We are a start-up that disinfects isolation rooms for hospitals, and we need our first machines working in wards soon.
We want a remote-controlled robot with a spray arm that treats bed and walls and wipes the floor, so that nobody enters an infectious room.

1. Volume is 20 a year. We expect changes after the first wards, and a change must not scrap equipment made for one version.
2. An operator outside the room drives it by picture, without the hospital's Wi-Fi, at 0.3 m/s or more.
3. The body is at most 900 mm long and 650 mm wide, to pass beside a bed. The arm may overhang. Mass without liquid is at most 80 kg, for our van's ramp.
4. The spray outlets reach 600 mm ahead of the body's foremost point at 800 mm or more above the floor. They rise to 1,100 mm for walls, and sweep 90 degrees to each side with the body standing still.
5. The arm's tip carries a 0.5 kg payload.
6. One filling gives 10 minutes of continuous spraying. The spray circuit stands 5 bar.
7. It wipes a strip at least 400 mm wide that covers its own wheel tracks. The pad changes without tools.
8. It disinfects its own arm before leaving. Exposed parts stand hypochlorite and peracetic acid.
9. It crosses floor joints and sills of 5 mm, and doesn't tip on a 10 degree slope, with the tank full or empty and the arm anywhere.
10. It stops when its front touches a foot. People can stop it by hand from front and rear. The arm must not fall when power is cut.
11. It runs on 24 V for an hour per charge, from our 24 V, 5 A chargers. With a flat battery, one person can push it out.

# The design

## What the ward asks of arm and base

The worst arm pose is stretched out over a bed. I allow 0.6 kg for the spray head, 1.5 kg for the forearm ("stick"), 2.2 kg for the upper arm ("boom") and 0.4 kg for filled hoses and leads, plus the 0.5 kg payload. My mass budget for the robot is 60 kg dry. The drawn parts may come nearer 69 kg, so base loads use 69 kg, and 84 kg with 15 litres aboard.

## An arm that stays up without power

| Option | At the brief's limits | Verdict |
|---|---|---|
| Geared motor in each joint | 20 N m at the shoulder from a 1.2 N m stepper at half torque needs about 40:1 with gear losses, and a brake | loses: brakes, and a heavy elbow |
| Screw actuators beside the links | a Tr8 x 2 screw has a 5.2 degree lead angle, so it locks above a friction of 0.09 | chosen |

Half the stepper's torque gives 2π × 0.6 N m × 0.32 / 0.002 m = 600 N. The shortest lever is 125 mm at the shoulder and 80 mm at the elbow.

| Axis | Needs | Drive gives |
|---|---|---|
| Slew | 3 N m on a 10 degree slope (1.8 kg m × 9.81 × sin 10°) | 8 N m: stepper with a power-off brake, 5:1 gearbox, 3:1 belt |
| Shoulder | 20 N m (2.05 kg m × 9.81) | 74 N m |
| Elbow | 13 N m (1.3 kg m × 9.81) | 48 N m |
| Wrist | 0.63 N m | 0.7 N m steady, 2 N m peak: 20 kg cm servo |
| Each wheel | 4.3 N m (84 kg × 9.81 × sin 10° × 0.06 m / 2) | 5 N m, 10 N m peak |

The slew spindle runs in two 6005 bearings. Shoulder and elbow turn on 12 mm shafts in flange bearings, the wrist on an 8 mm shaft.

## Links from pairs of plates

A tube would need welded joint housings and would hide the hoses. Two flat plates take the bearings directly and leave the inside open to spray. The boom is 475 mm between axes, with 3 mm plates 54 mm apart. The stick is 630 mm, with 2 mm plates 40 mm apart, so it swings between the boom plates.

Sideways the arm is soft: I estimate 0.09 mm per newton at the wrist. The slew motor slips at about 22 N at the bar (18 N m / 0.83 m), plus friction. Whether the plates stay below yield at that load, at their windows and spacers, has to be worked out.

## Three points on the floor

Four rigid supports would let a drive wheel lose its load on an uneven floor. Both drive wheels therefore sit on a rocker that swings 1.7 degrees each way, or 6 mm at a wheel. Two castors carry the front. The worm gears act as the parking brake, as far as the wheels grip. A plunger in each wheel's drive arm, reached through the skirt's rear corner, frees the wheel for pushing.

## Wiping what it sprayed

The 440 mm pad follows the wheels, whose tracks are 432 mm over their outer edges. Two springs press it down with 22 N. A lead screw lifts it 20 mm clear after taking up 10 mm of float. The pad's shoe slides out sideways after one thumb screw.

## One tank, two spray circuits

Four 0.8 mm nozzles pass 0.27 l/min each at 4 bar, so ten minutes take 10.7 litres. A hand-pumped pressure tank would lose pressure as it emptied. I use a plain 15 litre tank, a 3 l/min pump and a 4 bar relief valve that returns the surplus.

A twin valve feeds either the head or the self-spray nozzles: two on the boom, aimed down over actuators and turret, and one on the stick.

## Leads that follow the slew

Hoses and leads rise from a panel at the deck's front left in a loose loop, and pass a clip on the turret 110 mm from the axis. The loop sets the slew range of 105 degrees left and 120 right; two noses on a stop ring end it. On that panel, different kinds of circuit have plugs with different pin counts. A seal-welded rail and a bulkhead divide the wet rear from the electronics.

## Pieces at twenty a year

No dedicated moulds or dies, so a change takes a revised drawing and at most a new drilling jig.

| Pieces | Material | Process and what it asks |
|---|---|---|
| Shell, floor, brackets, arm plates, spray bar | stainless 304 | laser and brake; one thickness per piece, clinch nuts for threads in thin sheet |
| Frame rails and posts | 304 square tube | sawn, welded |
| Spindle, axles, shafts, spacers | stainless 303 | turned; bearing seats in one chucking |
| Barrels, push tubes | 304 pipe | turned; barrels honed after welding, tubes ground |
| Slew and thrust housings, hubs | aluminium 6061 | turned |
| Bulkhead, angle sensor's bracket | aluminium 5052 | laser and brake |
| Collars, pistons, rod eyes, mop bushes | acetal | turned; they slide on steel unoiled |
| Pivot and link bushes | phosphor bronze | turned; stainless would gall on stainless |
| Head block | PVC | milled |
| Slew sensor holder | PETG | printed |
| Slew sensor's targets | mild steel, zinc plated | laser |
| Connector panel; wiping pad | acetal; felt | laser |
| Controller board | FR4 | etched and soldered |

Motors, bearings, belt, sensors, pump, valves, nozzles, batteries and drivers are catalogue parts.

## Power, sight and stopping

Two 12 V, 18 Ah lead batteries give 24 V. A 4G modem and a wide-angle camera serve the operator. Two stop buttons, at the front and on the right rear shoulder, open the drives' contactor and cut the pump. A rubber contact edge 28 to 64 mm above the floor stops the wheels without the computer. It yields 40 mm. With the tank empty the drive wheels bear 37 per cent of the weight, and braking shifts part of that onto the castors: 0.6 × 0.37 / (1 + 0.6 × 0.3 m / 0.38 m) = 0.15 g. From 0.377 m/s that takes 48 mm, and from 0.3 m/s 31 mm, plus reaction time. With the tank full it takes 35 mm from full speed.

## Build and service

Weld the frame, then fit rocker, castors, mop lift, slew drive, bulkhead, batteries and tank. Lower the shell over them. Bolt on the turret, then boom, stick, head and actuators, and lay the arm's leads last. A side hatch opens on the strainer and both cocks; the suction cock is shut before the strainer bowl comes off, or the tank would siphon.

## Check against the brief

None of the changes still called for below is in the model that follows yet; all of them hold up its release.

| Target | Verdict |
|---|---|
| 20 a year, changes | no moulds or dies to scrap, but **missed by any drilling jig made for one version**: its holes must be drilled by coordinates on the mill instead |
| Remote driving, 0.3 m/s | speed met: 60 rpm × π × 0.12 m = 0.38 m/s; the link is to be tested in a ward |
| 900 × 650 mm | met: 787 × 564 mm over bumper, staple and thumb screws |
| 80 kg | met on estimate, 60 to 69 kg; weigh the first unit |
| Reach 600 mm at 800 mm | met: 678 mm at 905 mm |
| Height 1,100 mm | met: about 1,225 mm with the boom leaning 8 degrees forward |
| Sweep 90 degrees | met: 105 and 120 |
| Payload 0.5 kg | met with its centre at the spray bar's face, at 0.63 of 0.7 N m, if hose and leads resist the wrist with less than the difference, which has to be measured; more than 14 mm ahead of that, the wrist passes its steady rating |
| 10 minutes' spraying | met: 14 minutes |
| 5 bar | to be tested; work is at 4 bar |
| Wipe 400 mm, no tools | met driving straight ahead: 440 mm, one thumb screw. **Missed in tight turns**, where the castors run outside the pad's path. Question to the buyer: may a second, straight pass wipe these spots? |
| Self-disinfection, chemicals | **missed by the bearing units' steel rings, the shaft supports' clamp screws and the slew sensor's zinc-plated targets**, which hypochlorite rusts. Bearing units with stainless rings and clamp screws of stainless A4 must replace the first two, and the targets need a coat of epoxy. **Missed too by the arm's two stepper motors**, which stand in the self-spray unsealed and with open plugs: sealed ones must replace them. The obstacle sensors on head and base also need a sealed type. To be tested: coverage, hardened clinch nuts and stainless rings, zinc bearing housings, brass fittings, acetal and aluminium parts, and standing hypochlorite on 304. The arm's other screws, with their loose nuts and washers, and the connector panel's screws are stainless A4, set to that grade's lower torque |
| 5 mm sills | **missed with the tank empty**: the castors bear about 430 N and need 208 N of push, while the wheels grip with 150 N. About 3 mm from rest. The operator must take such sills with a run-up: lifting the castors takes 430 N × 0.005 m = 2.2 J, while the robot brings 0.5 × 69 kg × (0.3 m/s)² = 3.1 J and its wheels add 150 N × 0.022 m = 3.3 J over the 22 mm of the climb. The knock takes part of that, so this is to be tested |
| 10 degree slope | to be tested; I estimate that it leans onto the rocker's stop at 14 degrees sideways and tips forward at 22. **With the tank empty and the nose downhill it slides**: 0.15 g of grip holds it to 8.6 degrees. Weight must move back until the drive wheels bear 44 per cent |
| Stop at a touch | **missed at full speed with the tank empty**: 48 mm against the edge's 40 mm. To be tested at 0.3 m/s, where 9 mm is left for reaction. The front corners and the rear have no contact edge. The front edge must reach round the corners and yield 48 mm plus the reaction's travel, and the rear needs one too; 113 mm of length and 78 mm of reach are to spare; whether both edges fit into that must be checked with the measured reaction |
| Hand stops | met: one button 345 mm up on the front, one 378 mm up at the right rear; either opens the contactor |
| Arm stays up | boom and stick lock as long as the greased screws keep a friction above 0.09, which is to be tested; **missed at the wrist**, where the head may droop. A self-locking worm drive must replace the wrist's servo, its weight added to the arm's loads. Without a brake the slew could swing on a slope, so its motor has a power-off brake of 0.4 N m: twice the slope's 3 N m / 15 = 0.2 N m, yet 0.4 N m × 15 / 0.83 m = 7 N at the bar, plus friction, still pushes the arm aside by hand. The brake takes 28 of the 39 mm above the drive fuses, and their leads pass beside it |
| One hour at 24 V | to be tested: 432 Wh × 0.6 / 200 W = 1.3 h |
| 24 V, 5 A charger | open: the buyer has to confirm that it charges lead batteries at 28.8 V, and it must get the coupler's mating plug, with the pilot contact bridged to minus |
| Pushed by one person | to be tested; both wheels run free |

Two more points stay open. Software, not a stop, keeps the elbow motor off the hoses when the boom leans back. A stop sleeve on the shoulder's push tube must end that lean short of them; its length has to be worked out. Leads of the same kind can still be swapped, so their plugs and sockets must be numbered, and each is tried after wiring.

design.py (build123d, millimetres) builds the pieces and their assembly, and ends with product, the parts list, where each made piece names the folder of its shop programs. Its other words: bodies: what moves as one, the first standing still; joins: how the copies of a body hold; joints: a tree, each at 0 in the pose drawn; stops: copies that meet at the end of a range; loops: pins that close a linkage; couples: gears, screws, belts and cables; rolls: how it runs on the floor; springs: their two ends; cables: drawn only; order: each copy with the way it comes from, and how far; show: about six seconds of the product at work; along: threaded on before the wire is fixed; yearly: how many are made in a year; spec: the ratings, loads, sizes and flows of such a product; drives: what moves each axis; tools: tool points with their payload. Part 1 of 6:

FILE: design.py
"""Hospital disinfection robot: a stainless base with tank and mop, and a four-axis spray arm."""

import math
from functools import cache

from build123d import *


# ---------------------------------------------------------------- sizes
# The origin lies on the floor under the slew axis; the robot drives toward +y.

# Shell
HALF_WIDTH = 275
FRONT_Y = 88
REAR_Y = -503
FRONT_BEVEL = 35
REAR_BEVEL = 42
SKIRT_Z = 45
DECK_Z = 420
STEP_Y = -295  # the deck slopes down to the shoulders from here
STEP = 42
WALL_T = 1.2
DECK_T = 1.5
SHELL_R = 2  # inside radius of the shell's bends
OPENING_HALF = 215  # service opening behind the front panel
PANEL_SCREWS = [(side * 226, z) for side in (-1, 1) for z in (70, 232, 394)]
CAMERA_AT = (-70, 350)  # x, z on the front panel
AERIAL_AT = (170, 370)
STOP_AT = (220, -420)  # x, y on the right shoulder
FRONT_STOP_AT = (70, 345)  # x, z on the front panel
SWITCH_AT = (-170, 345)
CONTROL_HOLE = 22.3  # 22 mm controls
FRONT_EYES = [(side * 190, 190) for side in (1, -1)]  # obstacle sensors
REAR_EYE_Z = 95
SAFETY_EDGE = (470, 36, 60, 46)
EDGE_RAIL_T = 12
EDGE_SCREWS = [(x, 55) for x in (-180, 0, 180)]  # x, z on the front panel
EDGE_THREAD = (4, 9)
EDGE_LEAD = (40, 55, 8, 6)  # its moulded outlet: x, z, diameter, length
HEADER = 20  # angle under the deck's front edge
HATCH_AT = (-340, 272)  # y, z on the right wall, before the strainer and both cocks
HATCH_SIZE = (170, 170)
HATCH_PITCH = (156, 156)
HATCH_LAP = 14
HAND_NOTCH = (185, 115, 7)  # way to a wheel's release: from x, up to z, short of the side
COVER_AT = (-42, 366)  # y, z of the cover on the left wall
COVER_SIZE = (114, 56)
COVER_PITCH = (104, 46)
DECK_HOLE = 58
TARGETS = [(-22, -131), (14, -132)]  # steel washers that the slew sensor finds
TARGET_SIZE = (20, 8.5)
LUG_X = 256
LUG_SIZE = (28, 20, 25)  # foot, width, leg
BAY_HALF = 165  # the tank housing
BAY_FRONT = -348
BAY_REAR = -623
BAY_BEVEL = 25
LID_Z = 535
HINGE_X = 107
HINGE_L = 64
HINGE_LEAF = 22
HINGE_T = 1.2
HINGE_KNUCKLE = 5
HINGE_HOLES = [(-22, 15), (0, 15), (22, 15)]  # along the pin, from the pin
LID_TAB = (36, 22)  # width, depth
LID_OPEN = 115  # until its stay is taut
STAY_LUG = (16, 14, 3, 9)  # width, height, thickness, hole above the weld
STAY_AT = (152, -465, 500)  # x on the lid, y, z on the wall
HASP_PIN_Z = 510
HASP_SCREW_Z = 522
STAPLE_Z = 468
HASP_PITCH = 16
STAPLE_PITCH = 36
SHOULDER_Z = DECK_Z - STEP
BAY_TOP = LID_Z - DECK_T

# Connector panel on the deck
SOCKET_PANEL_AT = (-192, -40)
SOCKET_PANEL = (103, 205, 3)
SOCKET_PANEL_PITCH = (87, 189)
SOCKET_WINDOW = (86, 172)
SOCKETS = [(-222, 12), (-194, 22), (-222, -22), (-194, -12), (-222, -56), (-194, -46), (-222, -90), (-194, -80), (-166, -76), (-180, -110)]
UNIONS = [(-170, 22), (-170, -12)]
KEYED = {"Shoulder motor": (4, [0]), "Elbow motor": (5, [2]), "Servo": (6, [7]), "Home": (8, [1, 3, 8]), "Charger": (3, [9])}
EYE_SOCKETS = (7, [4, 5, 6])
SOCKET_HOLE = 16.2  # M16 circular connectors
SOCKET_GASKET = (16, 19, 1, 0.8)  # inside, outside, thickness as sold, and squeezed
PLUG_END = 30  # above the deck: the plug's lead clamp
PLUG_TOP = 52  # and its boot
UNION_HOLE = 14.2
CHARGE_PLUG_AT = (16, -210)
DECK_BUNDLE = (32, 42)  # across its tie
DECK_BUNDLE_AT = (-51, -228, 452)

# Chassis
FLOOR_Z = 128  # underside: the castors' height
FLOOR_T = 2
FLOOR_GAP = 4  # to the shell's sides; twice that at the front and at the rear end
TUBE = 20
TUBE_WALL = 1.5
TUBE_R = 2
ACCESS_D = 10
CROSS_RAIL_L = 536
CROSS_RAIL_YS = (40, -245, -425)
RAIL_X = 120
REAR_POST_Y = -160
TRAY_POST_YS = (-385, -585)
TRAY_Z = 205
TRAY_SIZE = (300, 246, 20)
TANK_Y = -486
TANK_SIZE = (290, 236, 265)
OUTLET_AT = (60, 85)  # in its bottom
BULKHEAD_HALF = 245
BULKHEAD_TOP = 400
BULKHEAD_T = 2
BULKHEAD_FLANGE = 20
BULKHEAD_BOLTS = (-190, 0, 190)
GROMMETS = [(-218, 328), (-178, 328), (-165, 368), (35, 185), (100, 185)]  # x, z: two for the sleeved hoses, three for leads
GROMMET_HOLE = 32
FLOOR_GROMMET = (35, -205)
FLOOR_DRAINS = [(225, -300), (-225, -300), (-80, -300)]  # one in each field behind the bulkhead; over the wheel motors the floor is closed
DRAIN_SPOUT = (20, 1, 72)  # tube, wall, length: it ends lower than the motors
REAR_DRAIN = (-514, 160, 22)  # under the tank, behind the rocker: y, length, width
DRAIN_COCK_AT = (245, -330)
COCK_THREAD = (14, 16)  # M14 x 1, length
WELD_NUT = (14, 6.5, 10.5, 0.9)  # DIN 929 M8: across flats, height, hole, collar's height
BATTERY = (77, 181, 167)
BATTERY_AT = (184, -142)
BATTERY_WINDOW = (50, 140)  # in its tray and in the floor; the battery closes it
BATTERY_ROD_PITCH = 92
BATTERY_BAR = (108, 20, 3)
FLOOR_TOP = FLOOR_Z + FLOOR_T
RAIL_TOP = FLOOR_TOP + TUBE
BATTERY_TOP = FLOOR_TOP + WALL_T + BATTERY[2]
FRONT_RAIL_L = CROSS_RAIL_YS[0] - CROSS_RAIL_YS[1] - TUBE
REAR_RAIL_L = CROSS_RAIL_YS[1] - CROSS_RAIL_YS[2] - TUBE
BULKHEAD_Y = CROSS_RAIL_YS[1] - TUBE / 2  # its front face

# Bought boxes: length, width, height, screws apart, terminals
STEPPER_DRIVER = (86, 33, 56, 96, 12)
WHEEL_DRIVER = (84, 64, 24, 94, 10)
CONTACTOR = (46, 44, 50, 58, 4)
COMPUTER = (92, 64, 32, 102, 6)
CONVERTER = (50, 42, 22, 60, 4)
FUSE_BOX = (76, 56, 34, 86, 9)
CHARGE_DIODE = (36, 22, 12, 46, 4)
ANGLE_SENSOR = (26, 22, 12, 36)
VALVE = (64, 30, 28, 76)
RELIEF_VALVE = (40, 30, 28, 52)
STRAINER = (40, 16, 16, 52)
PUMP_PITCH = (80, 70)
STEPPER_DRIVER_AT = [(x, -30) for x in (-66, -22, 22, 66)]  # on the floor
WHEEL_DRIVER_AT = (-45, -190)
CONTACTOR_AT = (80, -150)
DRIVE_FUSES_AT = (-55, -124)
PUMP_AT = (-10, -312)
COMPUTER_AT = (72, 335)  # on the bulkhead
CONVERTER_AT = [(-85, 235), (-5, 235)]
FUSE_BOX_AT = (85, 250)
CHARGE_DIODE_AT = (190, 360)
VALVE_AT = (-90, 300)
RELIEF_VALVE_AT = (0, 300)
STRAINER_AT = (175, 300)
BOARD_AT = (-65, 330)
BOARD_SIZE = (130, 100, 1.6)
BOARD_PITCH = (120, 90)
STANDOFF_L = 10
BOARD_PLUGS = {  # the middle of each connector on the controller board
    "elbow home": (-46, -42), "shoulder home": (-33, -42), "slew home": (-20, -42), "near obstacle": (-7, -42), "middle obstacle": (6, -42), "far obstacle": (19, -42), "mop home": (32, -42), "float": (44, -42),
    "shoulder driver": (-46, 42), "elbow driver": (-31, 42), "slew driver": (-16, 42), "mop driver": (-1, 42), "wheel driver": (17, 42), "servo": (33, 42), "servo supply": (46, 42),
    "supply": (58, -30), "stop": (58, -17), "pump": (58, -4), "head valve": (58, 9), "self valve": (58, 20), "coil": (58, 31),
    "rear obstacle": (-58, -34.5), "right obstacle": (-58, -23), "left obstacle": (-58, -11.5), "computer": (-58, 0), "slew angle": (-58, 11.5), "charger": (-58, 23),
}
BOARD_TERMINALS = ("supply", "stop", "pump", "servo supply")  # screw terminals, for the cores of 0.75 mm2
BOARD_SERIES = {  # the JST headers that aren't XH: by series and pins, each kind of circuit has a plug of its own
    "elbow home": "PH", "shoulder home": "PH", "slew home": "PH", "mop home": "PH", "float": "PH", "charger": "PH", "computer": "PH", "servo": "VH",
}

# Wheel drives and castors
WHEEL_D = 120
WHEEL_W = 32
WHEEL_HUB = 36  # its length
WHEEL_X = 200
AXLE_Y = -425  # under the rear cross rail, and nearly under the full tank
AXLE_D = 14
AXLE_PLAY = 0.2  # at each end of the wheel's hub
AXLE_COLLAR = 18
AXLE_FLATS = 11  # across them
AXLE_THREAD = (6, 16)
END_WASHER = (6.4, 18, 1.6)  # ISO 7093 M6
KEY = (5, 20)  # DIN 6885 A 5 x 5 x 20
KEY_DEPTH = 3
DRIVE_ARM = (36, 8, 30, 20)  # from the axle to the pin, thickness, width at each
PLUNGER = (10, 17, 5, 5)  # M10 x 1 index plunger: thread, its length, pin, travel
PIN_HOLES = (5.2, 6)  # in the wheel: diameter, number
CHEEK_GAP = 24.5  # from the wheel's middle to the gearbox
CHEEK_T = 4
CHEEK_NOSE = 32  # width of the nose that stops the rocker
ROCKER = (88, 1.5, 59)  # a channel between the gearboxes: width, thickness, back above the axle
ROCKER_LEGS = (-10, 18)  # their lower edge above the axle: at the ends, in the middle
ROCKER_WINDOW = (62, 76, 56)  # in its back: from the middle, length, width
ROCKER_PIVOT = 38  # above the axle
ROCKER_STOP = 3.5  # from each nose to the floor: 6 up or down at a wheel
ROCKER_BOSS = (20, 94)
ROCKER_BUSH = (12, 14, 12, 20, 1)  # flanged plain bush: bore, outside, length, flange, its thickness
ROCKER_SPIGOT = (10, 2)  # of its pin, in a hanger
HANGER = (256, 25, 2.5, 14)  # length, flange, thickness, below the pin
HANGER_BOLTS = (190, 16)  # apart, from its face
GEARBOX = (58, 80, 40, 57)  # worm gearbox size 030: across its faces, length, below and above the axle
GEARBOX_PILOT = (55, 2.5)
GEARBOX_PCD = 65
WORM_RISE = 30  # its centre distance; the motor lies above the axle
WHEEL_MOTOR = (60, 55, 104, 20)  # diameter, flange from the axle, length, encoder
SLEEVE_L = GEARBOX[0] + 2 * GEARBOX_PILOT[1]
GEARBOX_MIDDLE = -CHEEK_GAP - GEARBOX[0] / 2
GEARBOX_FACE = WHEEL_X - CHEEK_GAP - GEARBOX[0]  # the inner one, from the robot's middle
ROCKER_Z = WHEEL_D / 2 + ROCKER_PIVOT
ROCKER_SWING = round(math.degrees(math.asin(ROCKER_STOP / GEARBOX_FACE)), 2)
HANGER_FACE = ROCKER_BOSS[1] / 2 + ROCKER_BUSH[4] + AXLE_PLAY  # before and behind the axle
ARM_SEAT = WHEEL_HUB / 2 + AXLE_PLAY
ARM_FACE = ARM_SEAT + DRIVE_ARM[1]
CASTOR_AT = (180, -10)
CASTOR_D = 100
CASTOR_W = 32
CASTOR_PLATE = (100, 85, 3)
CASTOR_PITCH = (80, 60)
CASTOR_TRAIL = 36
CASTOR_RACE = 62

# Mop
MOP_Y = -552  # behind the wheels, whose tracks it wipes
MOP_L = 440
MOP_SOLE = 40  # flat width
MOP_RAMP = 20  # degrees, before and behind it
PAD_T = 5
PAD_RAMP = 26  # how far the pad runs up each ramp
SHOE_TOP = 19
SHOE_HEM = (1.2, 8)  # inside radius, lip
MOP_PLATE_T = 2
MOP_TAB = (30, 42, 32)  # at the right end: width, top, height of the thumb screw
MOP_WINDOWS = (140, 100, 56)  # from the middle, length, width
MOP_DRIVER_HOLE = 24
MOP_ROD_X = 70
MOP_ROD_D = 10
MOP_ROD_L = 165
MOP_LIFT = 30
MOP_FLOAT = 10  # each way; in the middle the springs press it down with 22 N
LIFT_BAR = (170, 34, 4)
LIFT_BAR_Z = 52
MOP_BUSH = (18, 52, 36, 5)  # body, height, flange, flange thickness
MOP_BUSH_PITCH = 27
MOP_BUSH_BORE = 10.2
MOP_SLEEVE_BORE = 10.3
MOP_ROD_THREAD = (5, 11)
MOP_SENSOR_X = 38
MOP_SPRING = (17.4, 1.2, 8, 55)  # outside, wire, coils, free length
MOP_SCREW_L = 88  # of the lead screw, from the motor's face
NEMA17 = (42.3, 34, 31, 22)  # side, length, holes apart, pilot
MOP_TOP = SHOE_TOP - WALL_T - SHOE_HEM[0] + MOP_PLATE_T / 2
MOP_UNDER = MOP_TOP - MOP_PLATE_T

# Slew
SLEW = 35
SLEW_RANGE = (-120, 105)  # from straight ahead: further right the loom would leave the deck, further left the hoses would be taut
SLEW_PLATE_Z = 404.5  # underside
SLEW_PLATE_T = 4
SLEW_PLATE_HALF = 132
SLEW_PLATE_YS = (-182, 62)
SLEW_PLATE_EDGE = 24
DECK_PILLAR = (8, 10, 8, 8.5)  # M5 standoffs that tie the deck to the slew plate: across flats, height, stud, thread
STOP_RING = (80, 120, 5, 100)  # inside, outside, thickness, bolt circle
STOP_PIN_R = 74
STOP_NOSE = 16  # width
COUNTERSINK = 11.4  # for ISO 10642 M5
MAGNET = (6, 3, 2, 1.5)  # diameter, height, sunk in the spindle, gap to the angle sensor
ANGLE_BRACKET = (50, 2, 392, 30)  # width, thickness, height of its screws, apart
HOUSING = (60, 53, 90, 8)  # body, length, flange, flange thickness
HOUSING_PCD = 76
HOUSING_SHOULDER = 42
BEARING_6005 = (25, 47, 12, 32)  # bore, outside, width, over the inner ring
SPINDLE_FLANGE = (54, 12)
SPINDLE_END = (15, 28)  # the pulley's seat
PULLEY_TOP = 351
BELT_TEETH = 90  # HTD 5M, 15 wide
PULLEY_TEETH = (60, 20)
BELT_CENTRES = 120.78
PULLEY_L = 28
MOTOR_PLATE = (100, 74, 4)
MOTOR_PLATE_TOP = 317
PILLAR_PITCH = (84, 48)
PILLAR_D = 12
PILLAR_THREAD = (6, 15)
TURRET_Z = 428
TURRET_T = 5
TURRET_HALF = 112
TURRET_REAR = -93
TURRET_NOSE = 45  # centre of the round front
TURRET_PCD = 42
TURRET_CLIP_HOLE = (-14, 80)  # M4, for a cable clip
LOOM_AT = (-110, 464, 35)  # where a clip holds the loom, well inside the unions' circle: x, height, slope
LOOM_CLIP = (25, 29.6, 14.4, 21, 1.8)  # inside, outside, width, from its axis to its screw, legs
CLIP_BRACKET = (4, 20, 8)  # thickness, foot, edge round the screw
TURRET_SENSOR = (-55, 121)
TURRET_SENSOR_GAP = 4  # above the deck, and 2.5 above a target
HOLDER = (42, 18, 30, 6)  # length, thickness, height, shelf
HOLDER_Y = 101
HOLDER_PITCH = 30
FOOT_Y = 35  # inner face of a foot bracket
FOOT_SIZE = (64, 72, 56)  # width, height, toe
FOOT_RELIEF = (48, 2)  # keeps the weld away from the lower clinch nut
TURRET_TOP = TURRET_Z + TURRET_T
SLEW_PLATE_TOP = SLEW_PLATE_Z + SLEW_PLATE_T

# Boom: x forward, y across, z from the shoulder to the elbow
SHOULDER = (-54, 468)  # forward of the slew axis, height
BOOM_LEAN = 8
BOOM_L = 475
BOOM_T = 3
BOOM_GAP = 54
BOOM_HALF = 33
BOOM_FOOT_R = 30
BOOM_TAPER = [(BOOM_HALF, 330), (21, 495), (11, 514)]
BOOM_WINDOWS = (57, 141, 225)
BOOM_WINDOW = (30, 47, 27)  # a pair of triangles: width, height, leg
BOOM_SLOT = (-2, 388, 12, 52)
BOOM_TIE_HOLES = [(side * 15, z) for side in (-1, 1) for z in (123, 210)]
BOOM_SPACERS = [(17, 413), (-18, 362)]
BOOM_ROD_Z = 308
BOOM_TIE_Z = 143  # through the middle window, it holds leads and hose to the far plate
BOOM_TIE = [(-35, -26), (-32, -32), (-18, -31.5), (-3, -31.5), (1, -20), (2, 0), (-4, 9.5), (-11, 3), (-22, -12)]
LOOM_WRAP = 24  # tape round the leads where they enter the boom
BOOM_WRAP = (18, (-38, -10, 280), (-40, -10, 350))  # and behind it: diameter, from, to
BRACE_X = 25
BRACE_T = 2
BRACE_FLANGE = 15
FOOT_BRACE = (80, 47)  # middle, screws apart
BOOM_BRACE = (165, 26)
ELBOW_PIVOT = (-82, 53)
ELBOW_CLEVIS_Z = (40, 118)
SHOULDER_PIVOT = (115, 478)  # on the turret
SHOULDER_CLEVIS_X = (54, 114)
CLEVIS_HALF = 33.5  # leaves 2 on each side of a 57 mm motor
PLATE_T = 3  # brackets, clevises and cradles
SHAFT_D = 12
FIT = 0.02  # play of a shaft in a reamed bore
PRESS = 0.01  # interference at a ball bearing's seat, k5 and N7; shoulders and circlips locate the rings
HUB_D = 35
HUB_SPIGOT = 16
HUB_PITCH = 25
HUB_THREAD = (4, 10)
KFL001 = (12, 48, 63, 38, 5.5, 12, 16, 7)  # bore, bolts apart, length, width, flange, boss, height, hole
KFL08 = (8, 36.5, 48, 27, 4, 8.5, 12.5, 4.8)

# Stick: x from the elbow to the wrist, y across, z up
STICK_RISE = 14
STICK_L = 630
STICK_T = 2
STICK_GAP = 40
STICK_TAPER = [(-143, 14), (-20, 26), (130, 26), (290, 21), (540, 18), (STICK_L, 15), (655, 5)]
TAIL_X = -115
STICK_WINDOWS = [(42, 80, 52, 10), (165, 85, 54, 9), (328, 78, 40, 8), (457, 78, 40, 7)]  # start, span, leg, half height
TAIL_WINDOW = [(-40, -8), (-40, 6), (-84, 1), (-84, -7)]
STANDOFFS = [(38, -18), (126, 17), (126, -17), (-39, 14), (288, 9), (288, -9)]
STICK_SPACERS = [(38, 17), (146, 14), (146, -14), (433, 8), (-93, 9)]
STICK_BRACE_AT = (433, -8)
STICK_BRACE = (20, 6)  # flat bar between the plates
WRIST_BRACE = (50, 6)  # flat bar between the servo plate and the far plate
SPACER_D = 6
SPACER_THREAD = (3, 8)  # size, depth
PIN_THREAD = (5, 10)
SHAFT_FLAT = (1, 10)  # depth, width
SHF12 = (36, 47, 25, 13, 7)  # bolts apart, length, boss, height, flange
STICK_TIES = [((425, -9.75, 14), 0, (19, 10)), ((459, -7, 12), 10, (22, 13)), ((563, -2, -51), 45, (12, 11))]  # round the leads: place, dip, size
STICK_TAPE_X = 136  # a band round both plates
LEAD_SLEEVES = [((228, -3, 11), (254, -3, 14)), ((358, -3, 17.5), (384, -3, 17))]  # over two splices: from, to
SERVO_AT = (589, 30)
SERVO_CASE = (40.4, 20, 26.7, 10, 10.1)  # length, width, below and above the ears, axis from the end
SERVO_PITCH = (49.5, 10)
SERVO_PLATE = [(546, -8), (604, -8), (604, 14), (611, 18), (611, 45), (546, 45)]
SERVO_PLATE_SCREWS = [(560, 0), (594, 0)]
CRANK_R = 22
CRANK_ANGLE = 65
LEVER_T = 3  # wrist lever and servo plate
LINK_BUSH_BORE = 3.2
LINK_WASHER = (3.2, 7, 0.5)  # ISO 7089 M3
LINK_Y = -2.5  # its middle

# Head: x along the spray, y across
HEAD_DROP = 51
WRIST_RANGE = (-58, 42)
WRIST_SHAFT_D = 8
BLOCK = (62.5, 28, 24)  # to the bar, width, height
BLOCK_SCREWS = (28, 39)
BLOCK_THREAD = (3, 8)
BLOCK_PORT = 7  # depth of the M6 ports
BAR_THREAD = (4, 11)
BAR_T = 2.5
BAR_HALF = 185
BAR_W = 28
BAR_END = 44  # length of the bent ends
BAR_SCREWS = [(9, 7.5), (-9, -7.5)]
RAIL_BACK = 9  # the nozzle line behind the bar
NOZZLE_YS = (62, 118)
TEE_R = 6.5
HOSE_D = 8
BOOM_NOZZLE = (-7, 262)  # the robot sprays itself from the top window of each boom plate, straight down over boom, actuators and turret
BOOM_NOZZLE_STEM = 10  # stands the spray off the plate
NOZZLE_EXTENSION = 40  # across the boom to the far nozzle
STICK_NOZZLE = (330, 16)  # and upward from the stick, on which its mist settles
TIE_OFF = 7.5  # their ties, from the nozzle
EYE_X = 36  # side sensors
EYE_Z = 43  # middle sensor
OBSTACLE_HOLE = 18.3  # M18 sensors
LINK_L = math.dist(SERVO_AT, (STICK_L, 0))

# Actuators: z from the lower pivot to the rod pin, the home sensor on +x
CRADLE = (62, 75, 79)  # length, width, top above the pivot
CRADLE_KNEE = 38
EAR_R = 11
PIVOT_D = 9
PIVOT_BORE = 5.2
PIVOT_FLOAT = 0.4  # each way, to the bushes' flanges; the ears stand 1 off the clevis
RELIEF = 2  # where a fine thread ends
NEMA23 = (56.4, 56, 47.14, 38.1, 1.6)  # side, length, holes apart, pilot, pilot height
MOTOR_SHAFT = (6.35, 21, 5.85)  # diameter, length, over the flat
THRUST_FLANGE = (5, 76)  # thickness, over its corners
BARREL_D = 33.7
BARREL_BORE = 29.5  # honed after welding
PUSH_TUBE_PIPE = 26.9
PUSH_TUBE_D = 26.5  # ground
PIPE_WALL = 2.6
PUSH_TUBE_CORE = (22.9, 38)  # bored at each end, for the thread and the lead nut
BARREL_THREAD = (33, 14)  # M33 x 1, length
PLUG_THREAD = (24, 12)  # M24 x 1, length
COLLAR = (40, 36, 12)  # diameter, height, guide length
COLLAR_BORES = (34, 26.8, 33.2)  # over the barrel, on the push tube, the thread's relief
WIPER_GROOVE = (29.5, 2.4, 4)  # for an O-ring 26.5 x 1.8: diameter, width, below the top
BARREL_L = {"Shoulder": 139, "Elbow": 207}
PUSH_TUBE_L = {"Shoulder": 169, "Elbow": 253}
LEAD_SCREW_L = {"Shoulder": 152, "Elbow": 215}  # the piston meets its stop before the nut runs off
STOP_SLEEVE = (29, 26.6, 46)  # ends the elbow's stroke before the stick meets the boom: outside, inside, length
TO_HOME = {"Shoulder": 45, "Elbow": 20}
BEARING_6901 = (12, 24, 6, 15.8)
THRUST_SEAT = 4
THRUST_L = 13.2
BORE_CLIP = (25.2, 1.3)  # groove for DIN 472, 24
COUPLING = (18, 1.4, 33.4, 12)  # head, from, to, lead screw's socket
D_PLAY = 0.05  # the motor's shaft slides in the coupling, and so takes no thrust
PISTON = (29.2, 6, 34, 19, 22)  # guide, its length, height, hollow, its depth
LEAD_NUT = (22, 3.5, 10.2, 15, 16)  # Tr8 x 2: flange, its thickness, barrel, length, bolt circle
PISTON_THREAD = (3, 8)
EYE_HALF = 14
EYE_BORE = 12.1
SENSOR_X = 37
SENSOR_L = 66
SENSOR_TAIL = 8  # the moulded end where its lead leaves
SENSOR_RISE = 15  # its tip above the collar
SENSOR_GAP = 2  # at home; a 4 mm sensor is sure of stainless steel from 2.3
SENSOR_HOLE = 12.3  # M12 sensors
FLAG_T = 1.5
FLAG_TAB = (8, 14)
MOTOR_FACE = CRADLE[2] - PLATE_T - THRUST_FLANGE[0]
THRUST_Z = MOTOR_FACE + NEMA23[4]

# Metric screws: pitch, clearance hole, cap head, button head and its height, cap and button sockets, nut and its height
PITCH = {3: 0.5, 4: 0.7, 5: 0.8, 6: 1, 8: 1.25}
CLEAR = {3: 3.4, 4: 4.5, 5: 5.5, 6: 6.6, 8: 9}
CAP_HEAD = {3: 5.5, 4: 7, 5: 8.5, 6: 10, 8: 13}
BUTTON_HEAD = {3: (5.7, 1.65), 4: (7.6, 2.2), 5: (9.5, 2.75), 6: (10.5, 3.3)}
SOCKET = {3: (2.5, 2), 4: (3, 2.5), 5: (4, 3), 6: (5, 4), 8: (6, 5)}
NUT = {3: (5.5, 2.4), 5: (8, 4.7), 6: (10, 5.2)}
CLINCH = {3: (4.2, 6.3, 1.5), 4: (5.4, 7.9, 2), 5: (6.4, 8.7, 2), 6: (8.7, 11, 4)}  # hardened clinch nuts for stainless sheet: hole, body, height
STANDOFF_HOLE = 4.2  # M3 clinch standoff

# ---------------------------------------------------------------- helpers
UP, DOWN = (0, 0, 1), (0, 0, -1)
NEAR, FAR, FORWARD, BACK = (0, 1, 0), (0, -1, 0), (1, 0, 0), (-1, 0, 0)  # on the arm
RISING = (Align.CENTER, Align.CENTER, Align.MIN)
HANGING = (Align.CENTER, Align.CENTER, Align.MAX)
SIDES = (1, -1)
CUT = Mode.SUBTRACT


def at(x, y, z, way=UP, x_dir=None):
    """A place whose z axis points along way."""
    return Location(Plane((x, y, z), x_dir=x_dir or ((0, 1, 0) if abs(way[0]) == 1 else (1, 0, 0)), z_dir=way))


def grid(pitch, centre=(0, 0)):
    """The four corners of a bolt pattern."""
    return [(centre[0] + a * pitch[0] / 2, centre[1] + b * pitch[1] / 2) for a in SIDES for b in SIDES]


def ring(d, count, start=0):
    """Points on a bolt circle."""
    return [polar(d / 2, start + k * 360 / count) for k in range(count)]


def polar(r, angle):
    return r * math.cos(math.radians(angle)), r * math.sin(math.radians(angle))


def mirrored(half):
    """A closed outline from its half on +x."""
    return [*half, *[(-x, y) for x, y in reversed(half)]]


def holes(d, points):
    """Round holes in the open sketch."""
    with Locations(*points):
        Circle(d / 2, mode=CUT)


def bore(d, depth, *places):
    """Holes into the open part, down each place's z axis."""
    with Locations(*places):
        Cylinder(d / 2, depth, align=HANGING, mode=CUT)


def tapped(d, depth, *places):
    """Blind threads, drilled three pitches deeper."""
    bore(d, depth, *places)
    bore(d - PITCH[d], depth + 3 * PITCH[d], *places)


def boss(d, height, *places):
    """Round bosses on the open part, up each place's z axis."""
    with Locations(*places):
        Cylinder(d / 2, height, align=RISING)


def block(length, width, height, *places):
    with Locations(*places):
        Box(length, width, height, align=RISING)


def hexagon(across, place):
    with BuildSketch(Plane(place)) as flats:
        RegularPolygon(across / 2, 6, major_radius=False)
    return flats.sketch


def half_section(*points):
    """The (radius, z) outline that a round piece is revolved from."""
    with BuildSketch(Plane.XZ) as section:
        Polygon(*points, align=None)
    return section.sketch


def folded(plane, path, t, r):
    """The section of a bent sheet: path runs along one face, and the metal lies on its left."""
    points = [Vector(*p) for p in path]
    ways = [(b - a).normalized() for a, b in zip(points, points[1:])]
    lefts = [Vector(-w.Y, w.X) for w in ways]
    other = [p + (a + b) * (t / (1 + a.dot(b))) for p, a, b in zip(points, [lefts[0], *lefts], [*lefts, lefts[-1]])]
    with BuildSketch(plane) as section:
        Polygon(*[(p.X, p.Y) for p in points + other[::-1]], align=None)
        for k in range(1, len(points) - 1):
            turns_left = ways[k - 1].cross(ways[k]).Z > 0
            fillet(section.vertices().sort_by_distance(other[k] if turns_left else points[k])[0], r)
            fillet(section.vertices().sort_by_distance(points[k] if turns_left else other[k])[0], r + t)
    return section.sketch


def channel(plane, half, back, tips, t):
    """A U section about the plane's y axis, with the outside of its back at back and its legs out to tips."""
    path = [(-half, tips), (-half, back), (half, back), (half, tips)]
    return folded(plane, path if tips > back else path[::-1], t, t)


# ---------------------------------------------------------------- shell
def deck_line(drop=0.0):
    """The deck's top from the rear to the front, in y and z."""
    shift = drop * math.tan(math.radians(22.5))
    return [(REAR_Y, SHOULDER_Z - drop), (STEP_Y - STEP + shift, SHOULDER_Z - drop), (STEP_Y + shift, DECK_Z - drop), (FRONT_Y, DECK_Z - drop)]


def bay_outline(grow=0.0):
    half, bevel = BAY_HALF + grow, BAY_BEVEL
    return mirrored([(half - bevel, BAY_REAR - grow), (half, BAY_REAR - grow + bevel), (half, BAY_FRONT - bevel), (half - bevel, BAY_FRONT)])


@cache
def side_wall():
    """The right wall, with both bevels and a return at each end."""
    front = FRONT_Y - WALL_T
    path = [(BAY_HALF, REAR_Y), (HALF_WIDTH - REAR_BEVEL, REAR_Y), (HALF_WIDTH, REAR_Y + REAR_BEVEL), (HALF_WIDTH, FRONT_Y - FRONT_BEVEL), (HALF_WIDTH - FRONT_BEVEL + WALL_T, front), (OPENING_HALF, front)]
    with BuildPart() as wall:
        extrude(folded(Plane.XY.offset(SKIRT_Z), path, WALL_T, SHELL_R), DECK_Z - SKIRT_Z, dir=UP)
        with BuildSketch(Plane.YZ) as side:
            Polygon((REAR_Y, SKIRT_Z), (FRONT_Y, SKIRT_Z), *deck_line(DECK_T)[::-1], align=None)
            fillet(side.vertices().sort_by_distance((STEP_Y, DECK_Z))[0], SHELL_R)
            fillet(side.vertices().sort_by_distance((STEP_Y - STEP, SHOULDER_Z))[0], SHELL_R + DECK_T)
        extrude(amount=HALF_WIDTH + 1, mode=Mode.INTERSECT)
        bore(CLINCH[4][0], WALL_T, *[at(x, front, z, (0, 1, 0)) for x, z in PANEL_SCREWS if x > 0])
        start, top, short = HAND_NOTCH
        x, y = HALF_WIDTH - short, REAR_Y + REAR_BEVEL - short
        with BuildSketch(Plane.XY.offset(top)):  # a hand reaches the wheel's release through the rear corner
            Polygon((start, REAR_Y - 5), (x + 5, REAR_Y - 5), (x + 5, y - 5), (x - 5, y + 5), (start, y + 5), align=None)
        extrude(amount=-top, mode=CUT)
    return wall.part


def make_right_wall():
    with BuildPart() as wall:
        add(side_wall())
        with BuildSketch(Plane.YZ.offset(HALF_WIDTH)):  # service opening
            with Locations(HATCH_AT):
                RectangleRounded(*[size - 2 * HATCH_LAP for size in HATCH_SIZE], 12)
            with Locations(*grid(HATCH_PITCH, HATCH_AT)):
                Circle(CLINCH[4][0] / 2)
        extrude(amount=-WALL_T, mode=CUT)
    return wall.part


def make_hatch():
    with BuildPart() as hatch:
        with BuildSketch():
            RectangleRounded(*HATCH_SIZE, 5)
            holes(CLEAR[4], grid(HATCH_PITCH))
        extrude(amount=WALL_T)
    return hatch.part


def make_left_wall():
    with BuildPart() as wall:
        add(side_wall())
        mirror(about=Plane.YZ, mode=Mode.REPLACE)
        with BuildSketch(Plane.YZ.offset(-HALF_WIDTH)):
            with Locations(COVER_AT):
                RectangleRounded(COVER_PITCH[0] - 14, COVER_PITCH[1] - 8, 4)  # way to the sockets' backs
            with Locations(*grid(COVER_PITCH, COVER_AT)):
                Circle(CLINCH[3][0] / 2)
        extrude(amount=WALL_T, mode=CUT)
    return wall.part


def make_side_cover():
    with BuildPart() as cover:
        with BuildSketch():
            RectangleRounded(*COVER_SIZE, 2)
            holes(CLEAR[3], grid(COVER_PITCH))
        extrude(amount=WALL_T)
    return cover.part


def make_front_panel():
    with BuildPart() as panel:
        with BuildSketch(Plane.XZ.offset(-FRONT_Y)):
            Polygon(*mirrored([(HALF_WIDTH - FRONT_BEVEL - 2, SKIRT_Z), (HALF_WIDTH - FRONT_BEVEL - 2, DECK_Z - DECK_T - 0.5)]), align=None)
            fillet(vertices(), 2)
            holes(CLEAR[4], PANEL_SCREWS + EDGE_SCREWS)
            holes(EDGE_LEAD[2] + 0.5, [EDGE_LEAD[:2]])
            holes(20.3, [CAMERA_AT])
            holes(SENSOR_HOLE, [AERIAL_AT])
            holes(CONTROL_HOLE, [FRONT_STOP_AT, SWITCH_AT])
            holes(OBSTACLE_HOLE, FRONT_EYES)
        extrude(amount=WALL_T)
    return panel.part


DECK_PILLARS = ring(STOP_RING[3], 4, 45)


def make_deck():
    with BuildPart() as deck:
        extrude(folded(Plane.YZ, deck_line()[::-1], DECK_T, SHELL_R), HALF_WIDTH, both=True)
        with BuildSketch():
            Polygon(*mirrored([(HALF_WIDTH - REAR_BEVEL, REAR_Y), (HALF_WIDTH, REAR_Y + REAR_BEVEL), (HALF_WIDTH, FRONT_Y - FRONT_BEVEL), (HALF_WIDTH - FRONT_BEVEL, FRONT_Y)]), align=None)
            Polygon(*bay_outline(), align=None, mode=CUT)
            with Locations(SOCKET_PANEL_AT):
                RectangleRounded(*SOCKET_WINDOW, 8, mode=CUT)
            holes(DECK_HOLE, [(0, 0)])
            holes(CLINCH[4][0], grid(SOCKET_PANEL_PITCH, SOCKET_PANEL_AT))
            holes(CLEAR[6], DECK_PILLARS)
            holes(CONTROL_HOLE, [STOP_AT])
        extrude(amount=DECK_Z + 1, mode=Mode.INTERSECT)
    return deck.part


def make_header():
    """Stiffens the deck's free edge, and gives the front panel a face to seal on."""
    face, top = FRONT_Y - WALL_T, DECK_Z - DECK_T
    with BuildPart() as angle:
        extrude(folded(Plane.YZ, [(face, top - HEADER), (face, top), (face - HEADER, top)], DECK_T, SHELL_R), OPENING_HALF, both=True)
    return angle.part


def make_bay_wall():
    """Sides and rear of the tank housing; inside the body the sides end at the shoulders."""
    rear, corner, front = bay_outline()[:3]
    path = [(-front[0], front[1]), (-corner[0], corner[1]), (-rear[0], rear[1]), rear, corner, front]
    with BuildPart() as wall:
        extrude(folded(Plane.XY.offset(SKIRT_Z), path, WALL_T, SHELL_R), BAY_TOP - SKIRT_Z, dir=UP)
        with Locations((0, REAR_Y + 3, SHOULDER_Z - DECK_T)):
            Box(2 * HALF_WIDTH, -REAR_Y, DECK_Z, align=(Align.CENTER, Align.MIN, Align.MAX), mode=CUT)
        bore(CLEAR[3], WALL_T, *[at(0, BAY_REAR, STAPLE_Z + side * STAPLE_PITCH / 2, (0, -1, 0)) for side in SIDES])
        bore(OBSTACLE_HOLE, WALL_T, at(0, BAY_REAR, REAR_EYE_Z, (0, -1, 0)))
    return wall.part


def make_bay_front():
    short = WALL_T / 2  # leaves an open corner for the weld
    side, front = bay_outline()[2:4]
    with BuildPart() as wall:
        extrude(folded(Plane.XY.offset(SHOULDER_Z - DECK_T), mirrored([(side[0] - short, side[1] + short), front]), DECK_T, SHELL_R), LID_Z - SHOULDER_Z, dir=UP)
        bore(CLINCH[3][0], DECK_T, *[at(side * HINGE_X + x, BAY_FRONT, HINGE_PIN[1] - z, (0, 1, 0)) for side in SIDES for x, z in HINGE_HOLES])
    return wall.part


HINGE_PIN = (BAY_FRONT + HINGE_KNUCKLE / 2, LID_Z + HINGE_KNUCKLE / 2)  # y, z
LID_TAB_Y = BAY_REAR - 4  # its outer face


def make_lid():
    tab, depth = LID_TAB
    with BuildPart() as lid:
        with BuildSketch(Plane.XY.offset(BAY_TOP)):
            Polygon(*bay_outline(0.5), align=None)
            fillet(vertices(), 3)
            with Locations(*[(side * (tab / 2 + 1), BAY_REAR - 0.5) for side in SIDES]):
                SlotOverall(5, 2, rotation=90, mode=CUT)  # bend reliefs
            holes(CLINCH[3][0], [(side * HINGE_X + x, HINGE_PIN[0] - y) for side in SIDES for x, y in HINGE_HOLES])
        extrude(amount=DECK_T)
        extrude(folded(Plane.YZ, [(BAY_REAR + 10, LID_Z), (LID_TAB_Y, LID_Z), (LID_TAB_Y, LID_Z - depth)], DECK_T, SHELL_R), tab / 2, both=True)
        bore(CLINCH[3][0], DECK_T, *[at(side * HASP_PITCH / 2, LID_TAB_Y, HASP_SCREW_Z, (0, -1, 0)) for side in SIDES])
    return lid.part


def make_shell_lug():
    foot, width, leg = LUG_SIZE
    wall = HALF_WIDTH - WALL_T - LUG_X
    with BuildPart() as lug:
        extrude(folded(Plane.XZ, [(wall - foot, 0), (wall, 0), (wall, leg)], PLATE_T, PLATE_T), width / 2, both=True)
        bore(CLINCH[5][0], PLATE_T, at(0, 0, PLATE_T))
    return lug.part


def make_stay_lug():  # welded along y = 0
    width, height, t, eye = STAY_LUG
    with BuildPart() as lug:
        with BuildSketch() as tab:
            Rectangle(width, height, align=(Align.CENTER, Align.MIN))
            fillet(tab.vertices().group_by(Axis.Y)[-1], 5)
            holes(4, [(0, eye)])
        extrude(amount=t / 2, both=True)
    return lug.part


def make_socket_panel():
    local = lambda points: [(x - SOCKET_PANEL_AT[0], y - SOCKET_PANEL_AT[1]) for x, y in points]
    with BuildPart() as panel:
        with BuildSketch():
            RectangleRounded(*SOCKET_PANEL[:2], 5)
            holes(CLEAR[4], grid(SOCKET_PANEL_PITCH))
            holes(SOCKET_HOLE, local(SOCKETS))
            holes(UNION_HOLE, local(UNIONS))
        extrude(amount=SOCKET_PANEL[2])
    return panel.part


def make_sensor_target():
    with BuildPart() as target:
        with BuildSketch():
            Circle(TARGET_SIZE[0] / 2)
            holes(TARGET_SIZE[1], [(0, 0)])
        extrude(amount=DECK_T)
    return target.part


# ---------------------------------------------------------------- chassis
def pair(centre, pitch, along_y=False):
    """The two screw holes of a flanged box."""
    return [(centre[0] + (0 if along_y else side * pitch / 2), centre[1] + (side * pitch / 2 if along_y else 0)) for side in SIDES]


CASTOR_HOLES = [p for side in SIDES for p in grid(CASTOR_PITCH, (side * CASTOR_AT[0], CASTOR_AT[1]))]
HANGER_HOLES = grid((HANGER_BOLTS[0], 2 * (HANGER_FACE + HANGER_BOLTS[1])), (0, AXLE_Y))
GEARBOX_HOLES = ring(GEARBOX_PCD, 4, 45)
LUG_HOLES = [(side * LUG_X, y) for side in SIDES for y in CROSS_RAIL_YS[::2]]
BULKHEAD_HOLES = [(x, CROSS_RAIL_YS[1]) for x in BULKHEAD_BOLTS]
BATTERY_RODS = [p for side in SIDES for p in pair((side * BATTERY_AT[0], BATTERY_AT[1]), BATTERY_ROD_PITCH)]
MOP_BUSH_HOLES = [p for side in SIDES for p in pair((side * MOP_ROD_X, MOP_Y), MOP_BUSH_PITCH, True)]
FLOOR_BOX_HOLES = [*[p for centre in STEPPER_DRIVER_AT for p in pair(centre, STEPPER_DRIVER[3], True)], *pair(WHEEL_DRIVER_AT, WHEEL_DRIVER[3]), *pair(CONTACTOR_AT, CONTACTOR[3], True), *pair(DRIVE_FUSES_AT, FUSE_BOX[3]), *grid(PUMP_PITCH, PUMP_AT)]
DRY_BOX_HOLES = [*pair(COMPUTER_AT, COMPUTER[3]), *[p for centre in CONVERTER_AT for p in pair(centre, CONVERTER[3])], *pair(FUSE_BOX_AT, FUSE_BOX[3]), *pair(CHARGE_DIODE_AT, CHARGE_DIODE[3])]
WET_BOX_HOLES = [*pair(VALVE_AT, VALVE[3], True), *pair(RELIEF_VALVE_AT, RELIEF_VALVE[3], True), *pair(STRAINER_AT, STRAINER[3])]


def make_floor():
    half, bay, rear = HALF_WIDTH - FLOOR_GAP, RAIL_X + TUBE / 2 + FLOOR_GAP, REAR_Y + FLOOR_GAP
    front, end = FRONT_Y - 2 * FLOOR_GAP, BAY_REAR + 2 * FLOOR_GAP
    with BuildPart() as floor:
        with BuildSketch():
            Polygon(*mirrored([(bay, end), (bay, rear + 6), (half - REAR_BEVEL + 6, rear + 6), (half, rear + REAR_BEVEL), (half, front - FRONT_BEVEL + 5), (half - FRONT_BEVEL + 5, front)]), align=None)
            fillet(vertices(), 3)
            holes(DRAIN_SPOUT[0] + 0.3, FLOOR_DRAINS)
            with Locations((0, REAR_DRAIN[0])):
                RectangleRounded(*REAR_DRAIN[1:], 10, mode=CUT)
            with Locations(*pair((0, BATTERY_AT[1]), 2 * BATTERY_AT[0])):
                RectangleRounded(*BATTERY_WINDOW, 15, mode=CUT)
            holes(UNION_HOLE, [DRAIN_COCK_AT])
            holes(WELD_NUT[2], CASTOR_HOLES)
            holes(CLINCH[6][0], HANGER_HOLES)
            holes(CLEAR[5], BATTERY_RODS)
            holes(ACCESS_D, LUG_HOLES + BULKHEAD_HOLES)
            holes(CLINCH[4][0], FLOOR_BOX_HOLES + MOP_BUSH_HOLES)
            holes(CLEAR[3], grid((NEMA17[2], NEMA17[2]), (0, MOP_Y)))
            holes(NEMA17[3] + 0.3, [(0, MOP_Y)])  # NEMA 17 pilot
            with Locations((0, MOP_Y)):
                Rectangle(10, MOP_Y - end + 1, align=(Align.CENTER, Align.MAX), mode=CUT)  # its lead screw slides in here, under the tray
            holes(MOP_BUSH[0] + 0.3, [(side * MOP_ROD_X, MOP_Y) for side in SIDES])
            holes(SENSOR_HOLE, [(MOP_SENSOR_X, MOP_Y)])
            holes(GROMMET_HOLE, [FLOOR_GROMMET])
        extrude(amount=FLOOR_T)
    return floor.part


def square_tube(length, bolts=(), thread=5):
    """A length of 20 x 20 x 1.5 tube about x. At bolts, a screw's head passes the lower wall and bears on the upper."""
    with BuildPart() as tube:
        with BuildSketch(Plane.YZ):
            RectangleRounded(TUBE, TUBE, TUBE_R)
            RectangleRounded(TUBE - 2 * TUBE_WALL, TUBE - 2 * TUBE_WALL, TUBE_R - TUBE_WALL, mode=CUT)
        extrude(amount=length / 2, both=True)
        for x in bolts:
            bore(CLEAR[thread], TUBE, at(x, 0, TUBE / 2))
            bore(ACCESS_D, TUBE, at(x, 0, 0))
    return tube.part


def make_cross_rail():
    return square_tube(CROSS_RAIL_L, (-LUG_X, LUG_X))


def make_middle_rail():
    return square_tube(CROSS_RAIL_L, BULKHEAD_BOLTS, 4)


def make_front_rail():
    return square_tube(FRONT_RAIL_L)


def make_rear_rail():
    return square_tube(REAR_RAIL_L)


def make_slew_post():
    return square_tube(SLEW_PLATE_Z - RAIL_TOP)


def make_tray_post():
    return square_tube(TRAY_Z - RAIL_TOP)


def make_drain_spout():
    """Welded in flush with the floor's top, so that nothing creeps along its underside to the motors."""
    d, wall, length = DRAIN_SPOUT
    with BuildPart() as spout:
        with BuildSketch(Plane.YZ):
            Circle(d / 2)
            holes(d - 2 * wall, [(0, 0)])
        extrude(amount=length)
    return spout.part


def tray(length, width, edge, t, corner):
    """Four edges folded up from a bottom; they stop short of the corners, which stay open."""
    with BuildPart() as pan:
        extrude(channel(Plane.XZ, length / 2, 0, edge, t), width / 2 - corner, both=True)
        extrude(channel(Plane.YZ, width / 2, 0, edge, t), length / 2 - corner, both=True)
        with BuildSketch():
            RectangleRounded(length - 16, width - 16, 3)
        extrude(amount=t)
    return pan.part


def make_tank_tray():
    """Roofs the mop's motor: spills run off at its corners, and out through the floor's drains."""
    with BuildPart() as pan:
        add(tray(*TRAY_SIZE, WALL_T, 22))
        bore(24, WALL_T, at(*OUTLET_AT, WALL_T))
    return pan.part


def make_battery_tray():
    length, width = BATTERY[0] + 1 + 2 * WALL_T, BATTERY[1] + 1 + 2 * WALL_T
    with BuildPart() as pan:
        add(tray(length, width, 15, WALL_T, 14))
        with BuildSketch():
            RectangleRounded(*BATTERY_WINDOW, 15)
        extrude(amount=WALL_T, mode=CUT)
    return pan.part

def make_bulkhead():
    """Carries the electronics on its dry front, and the valves on its wet back."""
    t, back, height = BULKHEAD_T, -BULKHEAD_T, BULKHEAD_TOP - RAIL_TOP
    local = lambda points: [at(x, 0, z - RAIL_TOP, (0, 1, 0)) for x, z in points]
    with BuildPart() as wall:
        extrude(folded(Plane.YZ, [(back, height), (back, 0), (BULKHEAD_FLANGE, 0)], t, t), BULKHEAD_HALF - 8, both=True)
        extrude(channel(Plane.XY.offset(8), BULKHEAD_HALF, back, BULKHEAD_FLANGE, t), height - 8, dir=UP)
        bore(CLINCH[4][0], t, *[at(x, TUBE / 2, t) for x in BULKHEAD_BOLTS])
        bore(CLINCH[4][0], t, *local(DRY_BOX_HOLES + WET_BOX_HOLES))
        bore(STANDOFF_HOLE, t, *local(grid(BOARD_PITCH, BOARD_AT)))
        bore(GROMMET_HOLE, t, *local(GROMMETS))
    return wall.part


def make_battery_bar():
    with BuildPart() as bar:
        with BuildSketch():
            RectangleRounded(*BATTERY_BAR[:2], 3)
            holes(CLEAR[5], pair((0, 0), BATTERY_ROD_PITCH))
        extrude(amount=BATTERY_BAR[2])
    return bar.part


def make_controller_board():
    with BuildPart() as board:
        with BuildSketch():
            Rectangle(*BOARD_SIZE[:2])
            holes(3.2, grid(BOARD_PITCH))
        extrude(amount=BOARD_SIZE[2])
    return board.part


def make_rocker():  # about the middle of the axle
    """Carries both wheel drives and swings about a pin along the robot, so that the base stands on three points and each wheel keeps its load."""
    (width, t, back), (end, middle), half = ROCKER, ROCKER_LEGS, GEARBOX_FACE - CHEEK_T
    with BuildPart() as beam:
        extrude(channel(Plane.YZ, width / 2, back, end, t), half, both=True)
        with BuildSketch(Plane.XZ):
            Polygon(*mirrored([(half / 2, middle), (half - 10, end), (half, end), (half, back + 1)]), align=None)
            holes(ROCKER_BOSS[0] + 0.3, [(0, ROCKER_PIVOT)])
        extrude(amount=width, both=True, mode=Mode.INTERSECT)
        with BuildSketch(Plane.XY.offset(back)):
            with Locations(*pair((0, 0), 2 * ROCKER_WINDOW[0])):
                RectangleRounded(*ROCKER_WINDOW[1:], 20)
        extrude(amount=-t, mode=CUT)
    return beam.part


def make_axle_bracket():  # about the axle (z)
    """Closes an end of the rocker and carries a gearbox; its nose meets the floor under a rail."""
    half, shoulder, nose = ROCKER[0] / 2 + 3, ROCKER[2] + 2, FLOOR_Z - ROCKER_STOP - WHEEL_D / 2
    with BuildPart() as bracket:
        with BuildSketch():
            Polygon(*mirrored([(half - 16, -35), (half, ROCKER_LEGS[0] - 4), (half, shoulder), (CHEEK_NOSE / 2 + 4, shoulder), (CHEEK_NOSE / 2, nose)]), align=None)
            holes(GEARBOX_PILOT[0] + 0.3, [(0, 0)])
            with PolarLocations(GEARBOX_PCD / 2 - 4, 4, 45):
                SlotCenterToCenter(8, CLEAR[6], mode=CUT)  # open to the pilot's hole: no web would be left
        extrude(amount=CHEEK_T)
    return bracket.part


def make_rocker_boss():
    r, half, inner = ROCKER_BOSS[0] / 2, ROCKER_BOSS[1] / 2, ROCKER_BUSH[1] / 2
    end = [(r, half - 0.3), (r - 0.3, half), (inner, half)]
    with BuildPart() as tube:
        revolve(half_section(*end, *[(x, -z) for x, z in reversed(end)]))
    return tube.part


def make_rocker_pin():
    """Its shoulders space the hangers, and a screw in each end clamps it to them."""
    r, spigot, tip = (ROCKER_BUSH[0] - 2 * FIT) / 2, ROCKER_SPIGOT[0] / 2 - 0.05, HANGER_FACE + ROCKER_SPIGOT[1]
    end = [(r, HANGER_FACE - 0.3), (r - 0.3, HANGER_FACE), (spigot, HANGER_FACE), (spigot, tip - 0.3), (spigot - 0.3, tip), (0, tip)]
    with BuildPart() as pin:
        revolve(half_section(*end, *[(x, -z) for x, z in reversed(end)]))
        tapped(*AXLE_THREAD, at(0, 0, tip), at(0, 0, -tip, DOWN))
    return pin.part


def make_hanger():  # about the rocker's pin (y)
    """Spans the floor from rail to rail."""
    (length, flange, t, below), top = HANGER, FLOOR_Z - ROCKER_Z
    with BuildPart() as hanger:
        extrude(folded(Plane.YZ, [(flange, top), (0, top), (0, -below)], t, t), length / 2, both=True)
        with BuildSketch(Plane.XZ):
            Polygon(*mirrored([(below, -below), (length / 2, top - below), (length / 2, top + 1)]), align=None)
            holes(ROCKER_SPIGOT[0], [(0, 0)])
        extrude(amount=flange, both=True, mode=Mode.INTERSECT)
        bore(CLEAR[6], t, *[at(x, y, top) for x, y in pair((0, HANGER_BOLTS[1]), HANGER_BOLTS[0])])
    return hanger.part


def keyseat(d, z):
    """The outline of a keyseat along z, on the +x side of a shaft of diameter d."""
    with BuildSketch(Plane.YZ.offset(d / 2 - KEY_DEPTH)) as seat:
        with Locations((0, z)):
            SlotOverall(KEY[1], KEY[0], rotation=90)
    return seat.sketch


AXLE_SPAN = (GEARBOX_MIDDLE - SLEEVE_L / 2 + 0.5, ARM_FACE - 0.5)  # its end screws clamp sleeve and drive arm, and leave the wheel free


def make_axle():
    r, collar, low, (start, end) = (AXLE_D - FIT) / 2, AXLE_COLLAR / 2, GEARBOX_MIDDLE + SLEEVE_L / 2, AXLE_SPAN
    with BuildPart() as axle:
        revolve(half_section((0, start), (r - 0.5, start), (r, start + 0.5), (r, low), (collar, low), (collar, -ARM_SEAT), (r, -ARM_SEAT), (r, end - 0.5), (r - 0.5, end), (0, end)))
        extrude(keyseat(AXLE_D, GEARBOX_MIDDLE), KEY_DEPTH, mode=CUT)
        with Locations(*[(0, side * AXLE_D / 2, ARM_SEAT) for side in SIDES]):
            Box(AXLE_D, AXLE_D - AXLE_FLATS, DRIVE_ARM[1], align=RISING, mode=CUT)
        tapped(*AXLE_THREAD, at(0, 0, end), at(0, 0, start, DOWN))
    return axle.part


def make_drive_arm():
    """Sits on the axle's flats, and drives the wheel by the plunger's pin; with the pin drawn, the robot can be pushed."""
    reach, t, root, tip = DRIVE_ARM
    with BuildPart() as arm:
        with BuildSketch():
            Circle(root / 2)
            with Locations((0, reach / 2)):
                SlotCenterToCenter(reach, tip, rotation=90)
            with BuildSketch(mode=CUT):
                Circle(AXLE_D / 2 + 0.05)
                Rectangle(root, AXLE_FLATS + 0.1, mode=Mode.INTERSECT)
            holes(PLUNGER[0], [(0, reach)])
        extrude(amount=t)
    return arm.part


RAMP_SLOPE = math.tan(math.radians(MOP_RAMP))
SHOE_CORNER = MOP_SOLE / 2 + (SHOE_TOP - PAD_T) / RAMP_SLOPE  # where ramp and lip would meet
HEM_Y = SHOE_CORNER - (SHOE_HEM[0] + WALL_T) / math.tan(math.radians(MOP_RAMP / 2))
MOP_TAB_X = MOP_L / 2 + 6  # where the two tabs meet


def make_mop_plate():
    """The shoe's hems slide on its edges."""
    (width, top, screw), t = MOP_TAB, MOP_PLATE_T
    with BuildPart() as plate:
        with BuildSketch(Plane.XY.offset(MOP_UNDER)) as flat:
            Rectangle(MOP_L, 2 * HEM_Y + 0.8)
            chamfer(flat.vertices().group_by(Axis.X)[-1], 6)  # leads the shoe on
            with Locations(*pair((0, 0), 2 * MOP_WINDOWS[0])):
                RectangleRounded(*MOP_WINDOWS[1:], 10, mode=CUT)
            holes(CLEAR[5], pair((0, 0), 2 * MOP_ROD_X))
            holes(MOP_DRIVER_HOLE, [(0, 0)])  # lets the driver through to the lift nut
        extrude(amount=t)
        extrude(folded(Plane.XZ, [(MOP_L / 2 - 5, MOP_UNDER), (MOP_TAB_X, MOP_UNDER), (MOP_TAB_X, top)], t, t), width / 2, both=True)
        bore(CLINCH[4][0], t, at(MOP_TAB_X, 0, screw, (1, 0, 0)))
    return plate.part
